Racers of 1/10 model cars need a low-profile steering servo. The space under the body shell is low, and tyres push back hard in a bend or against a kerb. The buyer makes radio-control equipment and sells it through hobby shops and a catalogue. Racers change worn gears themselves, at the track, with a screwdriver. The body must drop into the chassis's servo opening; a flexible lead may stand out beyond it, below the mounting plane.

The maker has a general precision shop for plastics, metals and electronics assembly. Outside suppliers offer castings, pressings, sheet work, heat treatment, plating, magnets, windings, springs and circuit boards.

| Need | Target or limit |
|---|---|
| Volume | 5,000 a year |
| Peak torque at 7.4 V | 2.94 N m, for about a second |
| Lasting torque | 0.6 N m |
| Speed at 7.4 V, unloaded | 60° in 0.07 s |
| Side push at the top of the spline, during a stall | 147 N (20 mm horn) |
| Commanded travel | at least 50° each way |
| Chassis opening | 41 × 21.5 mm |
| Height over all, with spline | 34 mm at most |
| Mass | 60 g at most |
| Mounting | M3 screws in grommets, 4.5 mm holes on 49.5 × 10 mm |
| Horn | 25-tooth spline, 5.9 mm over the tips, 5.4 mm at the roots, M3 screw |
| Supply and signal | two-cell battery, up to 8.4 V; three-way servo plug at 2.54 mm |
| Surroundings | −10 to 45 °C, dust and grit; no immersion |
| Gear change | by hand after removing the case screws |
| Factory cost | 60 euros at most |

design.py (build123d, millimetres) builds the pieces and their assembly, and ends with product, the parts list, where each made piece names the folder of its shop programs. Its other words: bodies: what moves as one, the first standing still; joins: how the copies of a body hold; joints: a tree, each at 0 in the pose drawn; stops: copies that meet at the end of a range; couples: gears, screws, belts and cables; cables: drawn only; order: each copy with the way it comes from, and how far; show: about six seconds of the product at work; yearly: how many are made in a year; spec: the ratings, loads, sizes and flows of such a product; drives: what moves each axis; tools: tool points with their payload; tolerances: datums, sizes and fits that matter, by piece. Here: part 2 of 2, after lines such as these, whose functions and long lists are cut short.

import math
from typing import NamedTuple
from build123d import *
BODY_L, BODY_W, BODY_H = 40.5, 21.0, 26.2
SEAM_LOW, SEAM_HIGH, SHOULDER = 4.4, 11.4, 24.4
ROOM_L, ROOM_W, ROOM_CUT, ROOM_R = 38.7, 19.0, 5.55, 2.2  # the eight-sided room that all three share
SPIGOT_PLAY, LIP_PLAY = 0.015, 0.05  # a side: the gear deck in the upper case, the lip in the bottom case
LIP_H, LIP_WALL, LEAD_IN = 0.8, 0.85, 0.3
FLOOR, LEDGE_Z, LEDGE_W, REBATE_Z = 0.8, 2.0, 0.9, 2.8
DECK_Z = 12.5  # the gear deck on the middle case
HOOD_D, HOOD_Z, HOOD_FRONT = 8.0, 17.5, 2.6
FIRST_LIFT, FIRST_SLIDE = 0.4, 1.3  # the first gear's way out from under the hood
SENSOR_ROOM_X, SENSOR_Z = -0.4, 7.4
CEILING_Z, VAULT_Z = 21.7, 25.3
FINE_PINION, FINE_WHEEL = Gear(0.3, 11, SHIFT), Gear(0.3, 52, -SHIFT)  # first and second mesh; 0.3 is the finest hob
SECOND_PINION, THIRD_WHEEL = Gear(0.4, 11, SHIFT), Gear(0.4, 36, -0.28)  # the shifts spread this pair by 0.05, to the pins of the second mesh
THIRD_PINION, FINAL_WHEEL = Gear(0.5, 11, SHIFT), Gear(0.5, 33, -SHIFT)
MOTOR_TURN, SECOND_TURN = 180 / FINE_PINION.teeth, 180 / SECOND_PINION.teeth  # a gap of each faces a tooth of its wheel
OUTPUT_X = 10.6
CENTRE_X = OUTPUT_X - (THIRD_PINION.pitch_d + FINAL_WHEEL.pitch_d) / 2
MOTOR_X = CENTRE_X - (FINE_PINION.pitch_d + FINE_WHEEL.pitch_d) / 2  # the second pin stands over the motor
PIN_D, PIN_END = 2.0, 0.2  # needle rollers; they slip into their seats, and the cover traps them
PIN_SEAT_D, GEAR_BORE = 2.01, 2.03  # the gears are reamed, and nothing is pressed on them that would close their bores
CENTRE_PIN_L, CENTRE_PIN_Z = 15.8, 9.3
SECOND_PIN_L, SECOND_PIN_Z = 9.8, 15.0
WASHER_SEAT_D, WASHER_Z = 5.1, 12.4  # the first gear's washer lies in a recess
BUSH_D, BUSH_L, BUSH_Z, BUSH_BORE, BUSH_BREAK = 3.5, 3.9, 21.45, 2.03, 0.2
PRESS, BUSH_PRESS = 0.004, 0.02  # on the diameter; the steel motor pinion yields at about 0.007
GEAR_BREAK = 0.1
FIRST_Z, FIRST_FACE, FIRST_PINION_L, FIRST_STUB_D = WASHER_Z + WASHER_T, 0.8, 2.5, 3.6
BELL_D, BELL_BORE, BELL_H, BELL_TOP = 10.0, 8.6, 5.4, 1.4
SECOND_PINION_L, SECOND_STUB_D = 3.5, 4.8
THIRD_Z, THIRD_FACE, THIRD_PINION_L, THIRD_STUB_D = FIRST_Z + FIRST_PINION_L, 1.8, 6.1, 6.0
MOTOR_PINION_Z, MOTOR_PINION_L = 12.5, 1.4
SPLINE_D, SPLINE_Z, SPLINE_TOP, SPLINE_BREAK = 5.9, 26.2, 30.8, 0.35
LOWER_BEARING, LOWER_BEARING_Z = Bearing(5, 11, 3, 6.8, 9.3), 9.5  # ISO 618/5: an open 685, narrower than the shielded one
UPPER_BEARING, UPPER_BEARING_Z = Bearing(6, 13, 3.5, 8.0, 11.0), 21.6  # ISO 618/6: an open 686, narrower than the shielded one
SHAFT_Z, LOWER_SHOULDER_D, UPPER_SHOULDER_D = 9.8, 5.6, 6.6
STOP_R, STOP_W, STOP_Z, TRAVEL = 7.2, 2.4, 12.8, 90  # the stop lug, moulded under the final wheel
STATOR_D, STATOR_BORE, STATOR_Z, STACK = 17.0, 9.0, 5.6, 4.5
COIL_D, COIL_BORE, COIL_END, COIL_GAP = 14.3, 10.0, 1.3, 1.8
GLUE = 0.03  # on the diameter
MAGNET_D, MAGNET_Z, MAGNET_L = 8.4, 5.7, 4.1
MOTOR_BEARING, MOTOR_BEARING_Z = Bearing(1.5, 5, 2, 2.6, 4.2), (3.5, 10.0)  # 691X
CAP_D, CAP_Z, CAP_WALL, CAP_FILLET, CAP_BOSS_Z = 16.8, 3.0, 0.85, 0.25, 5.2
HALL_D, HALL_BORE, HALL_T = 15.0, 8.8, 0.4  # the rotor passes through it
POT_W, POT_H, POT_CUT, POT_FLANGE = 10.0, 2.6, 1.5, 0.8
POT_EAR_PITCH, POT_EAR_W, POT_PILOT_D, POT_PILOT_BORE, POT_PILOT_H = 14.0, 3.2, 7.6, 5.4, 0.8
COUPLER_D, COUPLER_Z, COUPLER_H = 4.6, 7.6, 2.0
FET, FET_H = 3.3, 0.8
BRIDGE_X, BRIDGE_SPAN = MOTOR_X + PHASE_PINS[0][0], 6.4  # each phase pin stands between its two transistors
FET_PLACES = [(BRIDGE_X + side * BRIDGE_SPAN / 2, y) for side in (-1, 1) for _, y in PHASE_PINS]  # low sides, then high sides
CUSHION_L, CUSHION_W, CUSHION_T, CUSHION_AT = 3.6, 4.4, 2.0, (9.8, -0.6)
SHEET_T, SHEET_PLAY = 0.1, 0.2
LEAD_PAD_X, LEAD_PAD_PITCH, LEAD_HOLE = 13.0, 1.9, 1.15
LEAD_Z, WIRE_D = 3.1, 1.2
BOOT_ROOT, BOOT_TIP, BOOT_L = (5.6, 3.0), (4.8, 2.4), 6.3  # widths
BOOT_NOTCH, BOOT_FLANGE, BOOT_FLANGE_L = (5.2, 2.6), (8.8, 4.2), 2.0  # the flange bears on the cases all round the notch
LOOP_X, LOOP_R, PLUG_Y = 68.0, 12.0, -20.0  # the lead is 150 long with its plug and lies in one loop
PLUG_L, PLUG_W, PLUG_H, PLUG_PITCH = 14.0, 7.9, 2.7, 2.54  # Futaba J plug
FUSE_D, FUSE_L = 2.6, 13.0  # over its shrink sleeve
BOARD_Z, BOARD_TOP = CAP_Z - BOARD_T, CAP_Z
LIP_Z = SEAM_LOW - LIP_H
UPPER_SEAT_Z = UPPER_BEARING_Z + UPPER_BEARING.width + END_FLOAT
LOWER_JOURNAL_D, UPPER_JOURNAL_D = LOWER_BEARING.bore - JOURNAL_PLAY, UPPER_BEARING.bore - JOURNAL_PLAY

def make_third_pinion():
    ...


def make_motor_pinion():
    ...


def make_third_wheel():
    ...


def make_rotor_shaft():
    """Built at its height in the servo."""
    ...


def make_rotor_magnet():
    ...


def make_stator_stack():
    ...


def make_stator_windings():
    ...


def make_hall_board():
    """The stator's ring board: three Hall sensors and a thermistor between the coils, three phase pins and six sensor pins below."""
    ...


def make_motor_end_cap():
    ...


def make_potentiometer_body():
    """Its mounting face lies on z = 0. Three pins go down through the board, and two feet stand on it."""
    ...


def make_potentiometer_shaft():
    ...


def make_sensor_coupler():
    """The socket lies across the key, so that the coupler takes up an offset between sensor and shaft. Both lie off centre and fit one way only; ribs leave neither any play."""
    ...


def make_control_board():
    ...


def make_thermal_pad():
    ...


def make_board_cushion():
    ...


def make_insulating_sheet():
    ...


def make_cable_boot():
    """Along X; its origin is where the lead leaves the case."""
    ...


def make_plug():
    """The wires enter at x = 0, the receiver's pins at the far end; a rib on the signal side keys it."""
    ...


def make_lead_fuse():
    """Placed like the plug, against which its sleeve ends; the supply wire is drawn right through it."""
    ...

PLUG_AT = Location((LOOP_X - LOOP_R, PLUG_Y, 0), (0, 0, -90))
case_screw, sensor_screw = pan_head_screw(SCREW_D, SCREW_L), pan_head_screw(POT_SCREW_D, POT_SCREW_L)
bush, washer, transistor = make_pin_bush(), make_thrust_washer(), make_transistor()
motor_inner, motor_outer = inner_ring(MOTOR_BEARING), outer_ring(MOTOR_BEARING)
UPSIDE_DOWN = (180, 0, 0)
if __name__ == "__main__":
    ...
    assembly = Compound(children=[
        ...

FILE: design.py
        Location((CENTRE_X, 0, THIRD_Z + THIRD_PINION_L), UPSIDE_DOWN) * make_third_wheel(),  # Third wheel-1
        Location((CENTRE_X, 0, THIRD_Z + THIRD_PINION_L), UPSIDE_DOWN) * make_third_pinion(),  # Third pinion-1
        Location((MOTOR_X, 0, MOTOR_PINION_Z), (0, 0, MOTOR_TURN)) * make_motor_pinion(),  # Motor pinion-1
        Location((MOTOR_X, 0, 0), (0, 0, MOTOR_TURN)) * make_rotor_shaft(),  # Rotor shaft-1
        Location((MOTOR_X, 0, MAGNET_Z)) * make_rotor_magnet(),  # Rotor magnet-1
        *[Location((MOTOR_X, 0, z)) * motor_outer for z in MOTOR_BEARING_Z],  # Motor bearing outer ring
        *[Location((MOTOR_X, 0, z)) * motor_inner for z in MOTOR_BEARING_Z],  # Motor bearing inner ring
        Location((MOTOR_X, 0, STATOR_Z)) * make_stator_stack(),  # Stator stack-1
        Location((MOTOR_X, 0, STATOR_Z)) * make_stator_windings(),  # Stator windings-1
        Location((MOTOR_X, 0, STATOR_Z - COIL_END - HALL_T)) * make_hall_board(),  # Hall sensor ring-1
        Location((MOTOR_X, 0, CAP_Z)) * make_motor_end_cap(),  # Motor end cap-1
        Location((OUTPUT_X, 0, SENSOR_Z)) * make_potentiometer_body(),  # Potentiometer body-1
        Location((OUTPUT_X, 0, SENSOR_Z)) * make_potentiometer_shaft(),  # Potentiometer shaft-1
        Location((OUTPUT_X, 0, COUPLER_Z)) * make_sensor_coupler(),  # Sensor coupler-1
        *[Location((OUTPUT_X, side * POT_EAR_PITCH / 2, SENSOR_Z - POT_FLANGE), UPSIDE_DOWN) * sensor_screw for side in (-1, 1)],  # Sensor screw, thread lock
        Location((0, 0, BOARD_Z)) * make_control_board(),  # Control board-1
        *[Location((x, y, BOARD_Z - FET_H)) * transistor for x, y in FET_PLACES[:3]],  # Low-side transistor
        *[Location((x, y, BOARD_Z - FET_H)) * transistor for x, y in FET_PLACES[3:]],  # High-side transistor
        Location((BRIDGE_X, 0, FLOOR)) * make_thermal_pad(),  # Thermal pad-1
        Location((0, 0, FLOOR)) * make_insulating_sheet(),  # Insulating sheet-1
        Location((*CUSHION_AT, FLOOR + SHEET_T)) * make_board_cushion(),  # Board cushion-1
        Location((BODY_L / 2, 0, LEAD_Z)) * make_cable_boot(),  # Cable boot-1
        PLUG_AT * make_plug(),  # Plug-1
        PLUG_AT * make_lead_fuse(),  # Lead fuse-1
    ])


def made(name, material, finish, **more):
    return {name: {"folder": name.lower().replace(" ", "_"), "material": material, "finish": finish, **more}}


def bought(name, what, material, finish, grams):
    return {name: {"bought": what, "material": material, "finish": finish, "grams": grams}}


def ball_bearing(name, code, bearing, grams):
    what = f"miniature ball bearing {code}, open, {bearing.bore} x {bearing.outside} x {bearing.width}"
    return bought(f"{name} outer ring", what, "bearing steel", "ground steel", 0.7 * grams) | bought(f"{name} inner ring", what, "bearing steel", "ground steel", 0.3 * grams)


def hinge(name, body, x, **more):
    return {"name": name, "type": "hinge", "on": "case", "moves": body, "at": [x, 0, DECK_Z], "axis": [0, 0, 1], **more}


def mesh(follows, drive, small, large, between):
    return {"follows": follows, "drive": drive, "ratio": -large.teeth / small.teeth, "between": between}


def seat(x, z, d):
    return {"at": [x, 0, z], "d": d, "size": "H7", "position": 0.025}


def journal(z, d):
    return {"at": [0, 0, z], "d": d, "size": [0, 0.005]}


def face(x, y, z, within):
    return {"at": [x, y, z], "place": within}


def register(z, inset, within):
    """Both sides and both ends of a spigot or of the room that takes it."""
    x, y = ROOM_L / 2 - inset, ROOM_W / 2 - inset
    return [face(*at, z, within) for at in ((0, y), (0, -y), (x, 0), (-x, 0))]


def case_tolerances(inset, features):
    """The datums are the upper seam, and the side and the end of the spigot that locates one case on the other."""
    z = (SEAM_HIGH + DECK_Z - LEAD_IN) / 2
    datums = [[0, (ROOM_W + BODY_W) / 4, SEAM_HIGH], [0, ROOM_W / 2 - inset, z], [ROOM_L / 2 - inset, 0, z]]
    return {"general": "ISO 2768-fH", "datums": datums, "features": register(z, inset, 0.012) + features}


def gear_tolerances(gear, length, stub_d, stub_l, wheel_h):
    """The bore is gauged after hardening, and the wheel is centred on the ground tips of its pinion's stub."""
    return {
        f"{gear} pinion": {"datums": [[0, GEAR_BORE / 2 + 2 * GEAR_BREAK, 0]], "features": [
            {"at": [0, 0, length / 2], "d": GEAR_BORE, "size": [0, 0.02]}, {"at": [0, 0, stub_l / 2], "d": stub_d, "size": "h6", "position": 0.02},
            face(0, GEAR_BORE / 2 + 2 * GEAR_BREAK, length, 0.01)]},
        f"{gear} wheel": {"features": [{"at": [0, 0, wheel_h - stub_l / 2], "d": stub_d, "size": "H9", "position": 0.03}]},
    }


def lead_wire(k):
    """Ground (-1), supply (0) and signal (1): from a plated hole of the board through the boot; the ribbon twists a little as it goes."""
    along, on_pad = [1, 0, 0], BOARD_TOP + WIRE_D / 2
    y = k * WIRE_D
    plug = (PLUG_AT * Location((2, k * PLUG_PITCH, PLUG_H / 2))).position
    return {"d": WIRE_D, "finish": "black plastic", "through": [
        ["case", [LEAD_PAD_X, k * LEAD_PAD_PITCH, on_pad], along],
        ["case", [ROOM_L / 2 - BOOT_FLANGE_L, y, LEAD_Z], along],
        ["case", [BODY_L / 2 + BOOT_L, y, LEAD_Z], along],
        ["case", [32, y, LEAD_Z + 0.05], [1, 0, 0.06]],
        ["case", [39, y, 4.3 - 0.15 * k], [1, 0, 0.17]],
        ["case", [46, y, 5.1 - 0.25 * k], [1, 0, 0.08]],
        ["case", [LOOP_X, y, 4.6], [1, 0, -0.08]],
        ["case", [LOOP_X + LOOP_R - y, LOOP_R, 2.6], [0, 1, -0.1]],
        ["case", [LOOP_X, 2 * LOOP_R - y, WIRE_D / 2], [-1, 0, 0]],
        ["case", [LOOP_X - LOOP_R + y, LOOP_R, WIRE_D / 2], [0, -1, 0]],
        ["case", [LOOP_X - LOOP_R + k * PLUG_PITCH, PLUG_Y + FUSE_L, PLUG_H / 2], [0, -1, 0]],  # spread to pass the fuse
        ["case", list(plug), [0, -1, 0]],
    ]}


# Stator and potentiometer are bought to order; their sizes and ratings are estimates
# Each tooth carries 19 turns of 0.32 wire, in star: 1.6 g of copper, 0.3 ohm and 1.95 mN m/A.
STATOR = "frameless brushless motor stator 17 x 4.5, 6 slots, 7.4 V 14 W continuous, 0.3 ohm, 4900 rpm/V, 19.5 mN m at 10 A, with Hall sensors, thermistor and pins"
POT = "servo potentiometer 10 mm, 5k linear, conductive plastic, 220 degrees, with board pins"
UP, DOWN = [0, 0, 1], [0, 0, -1]
TRANSISTORS = [f"{side}-side transistor-{k}" for side in ("Low", "High") for k in (1, 2, 3)]


def rings(name, k=1):
    return [f"{name} outer ring-{k}", f"{name} inner ring-{k}"]


product = {
    "name": "Low-profile brushless steering servo",
    "yearly": 5000,
    "pieces": {
        **made("Upper case", "aluminium 6061-T6", "black anodised"),
        **made("Middle case", "aluminium 6061-T6", "black anodised"),
        **made("Bottom case", "aluminium 6061-T6", "black anodised"),
        **made("Output gear", "case-hardening steel 16MnCr5", "nickel"),  # moulded from a case-hardening powder such as MIM-8620
        **made("Third pinion", "case-hardening steel 16MnCr5", "steel", set=True),
        **made("Third wheel", "case-hardening steel 16MnCr5", "steel"),
        **made("Second pinion", "case-hardening steel 16MnCr5", "steel", set=True),
        **made("Second wheel", "case-hardening steel 16MnCr5", "steel"),
        **made("First pinion", "case-hardening steel 16MnCr5", "steel", set=True),
        **made("First wheel", "alloy steel 42CrMo4", "steel"),
        **made("Motor pinion", "alloy steel 42CrMo4", "steel"),  # bought pre-hardened
        **made("Pin bush", "brass C360", "brass"),
        **made("Rotor shaft", "stainless steel 420", "ground steel"),
        **made("Motor end cap", "PPS-GF40", "black plastic"),
        **made("Sensor coupler", "acetal (POM)", "white plastic"),
        **made("Cable boot", "TPE", "black rubber"),
        **made("Control board", "FR4", "green"),
        **made("Thermal pad", "silicone", "light blue rubber"),  # ceramic-filled gap pad
        **made("Insulating sheet", "PET", "white plastic"),  # stuck to the floor by its adhesive back
        **made("Board cushion", "foam", "black rubber"),  # stuck to the sheet by its adhesive back
        "Case screw, thread lock": {"bought": "ISO7045 M2x16", "finish": "blackened steel"},
        "Sensor screw, thread lock": {"bought": "ISO7045 M1.6x3"},
        "O-ring": {"bought": "ORING 6x0.6", "material": "rubber NBR"},
        **bought("Centre pin", "needle roller 2 x 15.8 G2, DIN 5402-3, hardened and ground, 0 to -0.002", "hardened steel, 60 HRC", "ground steel", 0.39),
        **bought("Second pin", "needle roller 2 x 9.8 G2, DIN 5402-3, hardened and ground, 0 to -0.002", "hardened steel, 60 HRC", "ground steel", 0.24),
        **bought("Thrust washer", "ptfe washer M2, 2.2 x 5 x 0.3", "ptfe", "white plastic", 0.01),
        **ball_bearing("Upper bearing", "686", UPPER_BEARING, 1.9),
        **ball_bearing("Lower bearing", "685", LOWER_BEARING, 1.15),
        **ball_bearing("Motor bearing", "691X", MOTOR_BEARING, 0.17),
        **bought("Stator stack", STATOR, "laminated silicon steel", "steel", 3.7),
        **bought("Stator windings", STATOR, "enamelled copper", "copper", 1.6),
        **bought("Hall sensor ring", STATOR, "glass-epoxy board, tinned pins", "green", 0.2),
        **bought("Rotor magnet", "rotor magnet ring 8.4 x 2.4 x 4.1, 4 poles, NdFeB N42SH", "neodymium", "nickel", 1.5),
        **bought("Potentiometer body", POT, "PBT", "dark grey plastic", 0.5),
        **bought("Potentiometer shaft", POT, "brass", "brass", 0.15),
        **bought("Low-side transistor", "N-channel MOSFET CSD17577Q3A, 30 V, 5 milliohm", "epoxy on copper", "black plastic", 0.03),
        **bought("High-side transistor", "P-channel MOSFET CSD25402Q3A, 20 V, 8 milliohm", "epoxy on copper", "black plastic", 0.03),
        **bought("Plug", "Futaba J plug for supply and signal, 3 contacts at 2.54, on a 0.3 mm2 lead", "PA6, gilded contacts", "black plastic", 0.4),
        **bought("Lead fuse", "axial fuse 5 A, 125 V, about 7 x 2.4, soldered into the supply wire under an adhesive-lined shrink sleeve", "epoxy, polyolefin sleeve", "black plastic", 0.2),
    },
    # Teeth and pins run in grease, which is not drawn
    "bodies": {
        "case": ["Middle case-1"],
        "output": ["Output gear-1", "Lower bearing inner ring-1", "Upper bearing inner ring-1", "Sensor coupler-1", "Potentiometer shaft-1"],
        "third gear": ["Third wheel-1", "Third pinion-1"],
        "second gear": ["Second wheel-1", "Second pinion-1"],
        "first gear": ["First wheel-1", "First pinion-1"],
        "rotor": ["Rotor shaft-1", "Rotor magnet-1", "Motor pinion-1", "Motor bearing inner ring-1", "Motor bearing inner ring-2"],
    },
    "joins": [
        *[[f"{gear} pinion-1", f"{gear} wheel-1", "stake"] for gear in ("First", "Second", "Third")],
        *[[part, "Rotor shaft-1", "press"] for part in ("Motor pinion-1", "Motor bearing inner ring-1", "Motor bearing inner ring-2")],
        *[[f"Pin bush-{k}", "Upper case-1", "press"] for k in (1, 2)],
        *[["Sensor coupler-1", part, "press"] for part in ("Output gear-1", "Potentiometer shaft-1")],
        ["Rotor magnet-1", "Rotor shaft-1", "glue"],
        ["Stator stack-1", "Middle case-1", "glue"],
        ["Motor end cap-1", "Middle case-1", "glue"],  # its ribs only centre it
        ["Lead fuse-1", "Plug-1", "glue"],  # by the lining of its sleeve
        *[["Control board-1", part, "solder"] for part in ("Hall sensor ring-1", "Potentiometer body-1")],
        *[[part, "Control board-1", "solder"] for part in TRANSISTORS],  # reflowed with the board's other parts
    ],
    "joints": [
        hinge("output", "output", OUTPUT_X, range=[-TRAVEL, TRAVEL]),  # from stop to stop; the controller commands 60 each way
        hinge("third gear", "third gear", CENTRE_X),
        hinge("second gear", "second gear", MOTOR_X),
        hinge("first gear", "first gear", CENTRE_X),
        hinge("rotor", "rotor", MOTOR_X),
    ],
    "stops": [{"joint": "output", "at": end, "between": ["Output gear-1", "Middle case-1"]} for end in (-TRAVEL, TRAVEL)],
    "couples": [
        mesh("third gear", "output", THIRD_PINION, FINAL_WHEEL, ["Third pinion-1", "Output gear-1"]),
        mesh("second gear", "third gear", SECOND_PINION, THIRD_WHEEL, ["Second pinion-1", "Third wheel-1"]),
        mesh("first gear", "second gear", FINE_PINION, FINE_WHEEL, ["First pinion-1", "Second wheel-1"]),
        mesh("rotor", "first gear", FINE_PINION, FINE_WHEEL, ["Motor pinion-1", "First wheel-1"]),
    ],
    # 19.5 mN m x 219 x 0.72 (teeth and pins at a stall) = 3.1 N m. That loses 30 W, and after about a second the current is cut back.
    # 4900 rpm/V give 60 degrees from rest in 0.065 s at 7.4 V and 0.08 s at 6 V. The backlash at the output is about 0.8 degrees.
    "drives": [{"joint": "output", "by": ["Stator stack-1", "Rotor magnet-1"], "rated": 0.6, "peak": 2.94, "speed": 857, "brake": False}],
    "tools": [{"on": "Output gear-1", "at": [OUTPUT_X, 0, SPLINE_TOP], "payload_kg": 3}],
    # Rails
    #   VBAT  4.8 to 8.4 V: two-cell battery, plug, 5 A fuse, middle wire of the lead, board; the first wire is its return.
    #         On 7.4 V a stall draws 4.3 A (10 A in the motor at 43 % duty), and a start up to 10 A for a few milliseconds
    #   3V3   15 mA: regulator on the board, for controller, Hall sensors, thermistor, potentiometer and shunt amplifier
    # Loads and inputs
    #   motor phases    three half bridges on the board, through the stator's three phase pins
    #   Hall sensors    three controller inputs, through the stator's six sensor pins
    #   thermistor      controller's converter, through the same pins
    #   potentiometer   controller's converter, through its own three pins
    #   command         S.Bus2 or pulse width, third wire of the lead; there is no brake, fan or stop button
    # The fuse is there for a short. The controller limits the current by the shunt, set on each servo to 2.94 N m at the horn (about 9.5 A),
    # and backs off by stall time and thermistor. Its firmware is left out
    "cables": [*map(lead_wire, (-1, 0, 1))],
    "order": [
        {"put": ["Middle case-1"]},
        {"put": ["Stator stack-1", "Stator windings-1", "Hall sensor ring-1"], "from": DOWN, "travel": 12},
        {"group": "rotor", "steps": [
            {"put": ["Rotor shaft-1"]},
            {"put": ["Rotor magnet-1"], "from": DOWN, "travel": 10},
            {"put": rings("Motor bearing", 1), "from": DOWN, "travel": 5},
            {"put": rings("Motor bearing", 2), "from": UP, "travel": 6},
            {"put": ["Motor pinion-1"], "from": UP, "travel": 4},
            {"put": ["Motor end cap-1"], "from": DOWN, "travel": 5},
        ]},
        {"put": ["@rotor"], "from": DOWN, "travel": 14},  # carried by the end cap, once the stator's glue has set
        {"put": rings("Lower bearing"), "from": UP, "travel": 10},
        {"group": "sensor", "steps": [
            {"put": ["Potentiometer body-1", "Potentiometer shaft-1"]},
            {"put": ["Sensor coupler-1"], "from": UP, "travel": 4},
        ]},
        {"put": ["@sensor"], "from": DOWN, "travel": 14},
        {"put": [f"Sensor screw, thread lock-{k}" for k in (1, 2)], "from": DOWN, "travel": 12},
        # The lead comes with the boot sealed on it, and is soldered to the board on the bench; all pins are then soldered from below.
        {"group": "board", "steps": [{"put": ["Control board-1"]}, {"put": TRANSISTORS, "from": DOWN, "travel": 3}]},
        {"put": ["@board", "Cable boot-1"], "from": DOWN, "travel": 6},
        {"put": ["Thrust washer-1"], "from": UP, "travel": 8},
        {"group": "first gear", "steps": [{"put": ["First wheel-1"]}, {"put": ["First pinion-1"], "from": UP, "travel": 3}]},
        {"put": ["@first gear"], "path": [[0, 0, FIRST_LIFT], [FIRST_SLIDE, 0, 0], [0, 0, 10]]},  # clear of the washer
        {"put": ["Centre pin-1", "Second pin-1"], "from": UP, "travel": 12},
        {"put": ["Thrust washer-2"], "from": UP, "travel": 10},
        {"group": "second gear", "steps": [{"put": ["Second wheel-1"]}, {"put": ["Second pinion-1"], "from": UP, "travel": 3}]},
        {"put": ["@second gear"], "from": UP, "travel": 14},
        {"put": ["Output gear-1"], "from": UP, "travel": 18},  # lug toward the lead, with the potentiometer set to half its resistance
        {"group": "third gear", "steps": [{"put": ["Third wheel-1"]}, {"put": ["Third pinion-1"], "from": DOWN, "travel": 3}]},
        {"put": ["@third gear"], "from": UP, "travel": 18},
        {"put": rings("Upper bearing"), "from": UP, "travel": 10},
        {"put": ["O-ring-1"], "from": UP, "travel": 8},
        {"group": "cover", "steps": [{"put": ["Upper case-1"]}, {"put": ["Pin bush-1", "Pin bush-2"], "from": DOWN, "travel": 16}]},
        {"put": ["@cover"], "from": UP, "travel": 22},
        {"group": "tray", "steps": [
            {"put": ["Bottom case-1"]},
            {"put": ["Insulating sheet-1"], "from": UP, "travel": 5},
            {"put": ["Thermal pad-1", "Board cushion-1"], "from": UP, "travel": 5},
        ]},
        {"put": ["@tray"], "from": DOWN, "travel": 8},
        {"put": [f"Case screw, thread lock-{k}" for k in (1, 2, 3, 4)], "from": DOWN, "travel": 20},
        {"group": "plug", "steps": [{"put": ["Plug-1"]}, {"put": ["Lead fuse-1"], "from": [0, 1, 0], "travel": 5}]},
        {"put": ["@plug"], "from": UP, "travel": 5},  # both come on the lead
    ],
    "show": [
        {"move": {"output": 45}, "seconds": 1.0},
        {"move": {"output": -45}, "seconds": 1.5},
        {"move": {"output": 60}, "seconds": 1.2},
        {"move": {"output": -60}, "seconds": 1.3},
        {"move": {"output": 0}, "seconds": 1.0},
    ],
    "tolerances": {
        "Middle case": case_tolerances(SPIGOT_PLAY, [
            seat(CENTRE_X, CENTRE_PIN_Z + 1, PIN_SEAT_D), seat(MOTOR_X, SECOND_PIN_Z + 1, PIN_SEAT_D),
            seat(OUTPUT_X, LOWER_BEARING_Z + 1, LOWER_BEARING.outside), seat(MOTOR_X, MOTOR_BEARING_Z[1] + 1, MOTOR_BEARING.outside),
            seat(MOTOR_X, STATOR_Z + 1, STATOR_D + GLUE), *register(SEAM_LOW - LEAD_IN, LIP_PLAY, 0.03)[:2], face(LIP_PLAY - ROOM_L / 2, 0, SEAM_LOW - LEAD_IN, 0.03),
            face(OUTPUT_X, LOWER_BEARING.outer_land / 2, LOWER_BEARING_Z, 0.02), face(CENTRE_X, PIN_D, WASHER_Z, 0.02), face(MOTOR_X, PIN_D, HOOD_Z, 0.02)]),
        "Upper case": case_tolerances(0, [
            seat(CENTRE_X, VAULT_Z - 1, BUSH_D), seat(MOTOR_X, VAULT_Z - 1, BUSH_D), seat(OUTPUT_X, UPPER_BEARING_Z + 1, UPPER_BEARING.outside),
            face(OUTPUT_X, UPPER_BEARING.outer_land / 2, UPPER_SEAT_Z, 0.02), *[face(x, 0, BUSH_Z + BUSH_L, 0.02) for x in (CENTRE_X, MOTOR_X)]]),
        "Bottom case": {"general": "ISO 2768-fH", "features": [*register(LIP_Z, 0, 0.02)[:2], face(-ROOM_L / 2, 0, LIP_Z, 0.02), face(BRIDGE_X, 0, FLOOR, 0.02)]},
        "Output gear": {"datums": [[0, LOWER_SHOULDER_D / 2 - GEAR_BREAK, DECK_Z]], "features": [
            journal(DECK_Z - LEAD_IN, LOWER_JOURNAL_D), journal(UPPER_BEARING_Z + 1, UPPER_JOURNAL_D), face(0, UPPER_SHOULDER_D / 2 - GEAR_BREAK, UPPER_BEARING_Z, 0.02)]},
        "Rotor shaft": {"features": [journal(z + 1, MOTOR_BEARING.bore) for z in MOTOR_BEARING_Z]},
        # paired with the shafts in two groups, for a press of 0.002 to 0.007
        "Motor pinion": {"features": [{"at": [0, 0, MOTOR_PINION_L / 2], "d": MOTOR_BEARING.bore - PRESS, "size": [0, 0.004]}]},
        "Pin bush": {"datums": [[0, BUSH_D / 2 - LEAD_IN, BUSH_L]], "features": [
            {"at": [0, 0, BUSH_L / 2], "d": BUSH_D + BUSH_PRESS, "size": "js6"}, {"at": [0, 0, BUSH_L / 2], "d": BUSH_BORE, "size": "H7", "position": 0.02},
            face(0, (BUSH_D + BUSH_BORE) / 4, 0, 0.02)]},
        **gear_tolerances("First", FIRST_PINION_L, FIRST_STUB_D, FIRST_FACE, FIRST_FACE),
        **gear_tolerances("Second", SECOND_PINION_L, SECOND_STUB_D, BELL_TOP, BELL_H),
        **gear_tolerances("Third", THIRD_PINION_L, THIRD_STUB_D, THIRD_FACE, THIRD_FACE),
    },
    "spec": {
        "grams": 58, "volts": 7.4,
        "watts": 14,  # at the lasting torque; a stall draws 32 W
        "use": "vehicle", "celsius": [-10, 45],
        "mates": [["Output gear-1", "M3"]],
        "loads": [{"joint": "output", "newton_metres": 2.94}, {"on": "Output gear-1", "newtons": 147, "way": [0, 1, 0], "at": [OUTPUT_X, 0, SPLINE_TOP]}],  # a stall on a 20 mm horn
    },
}
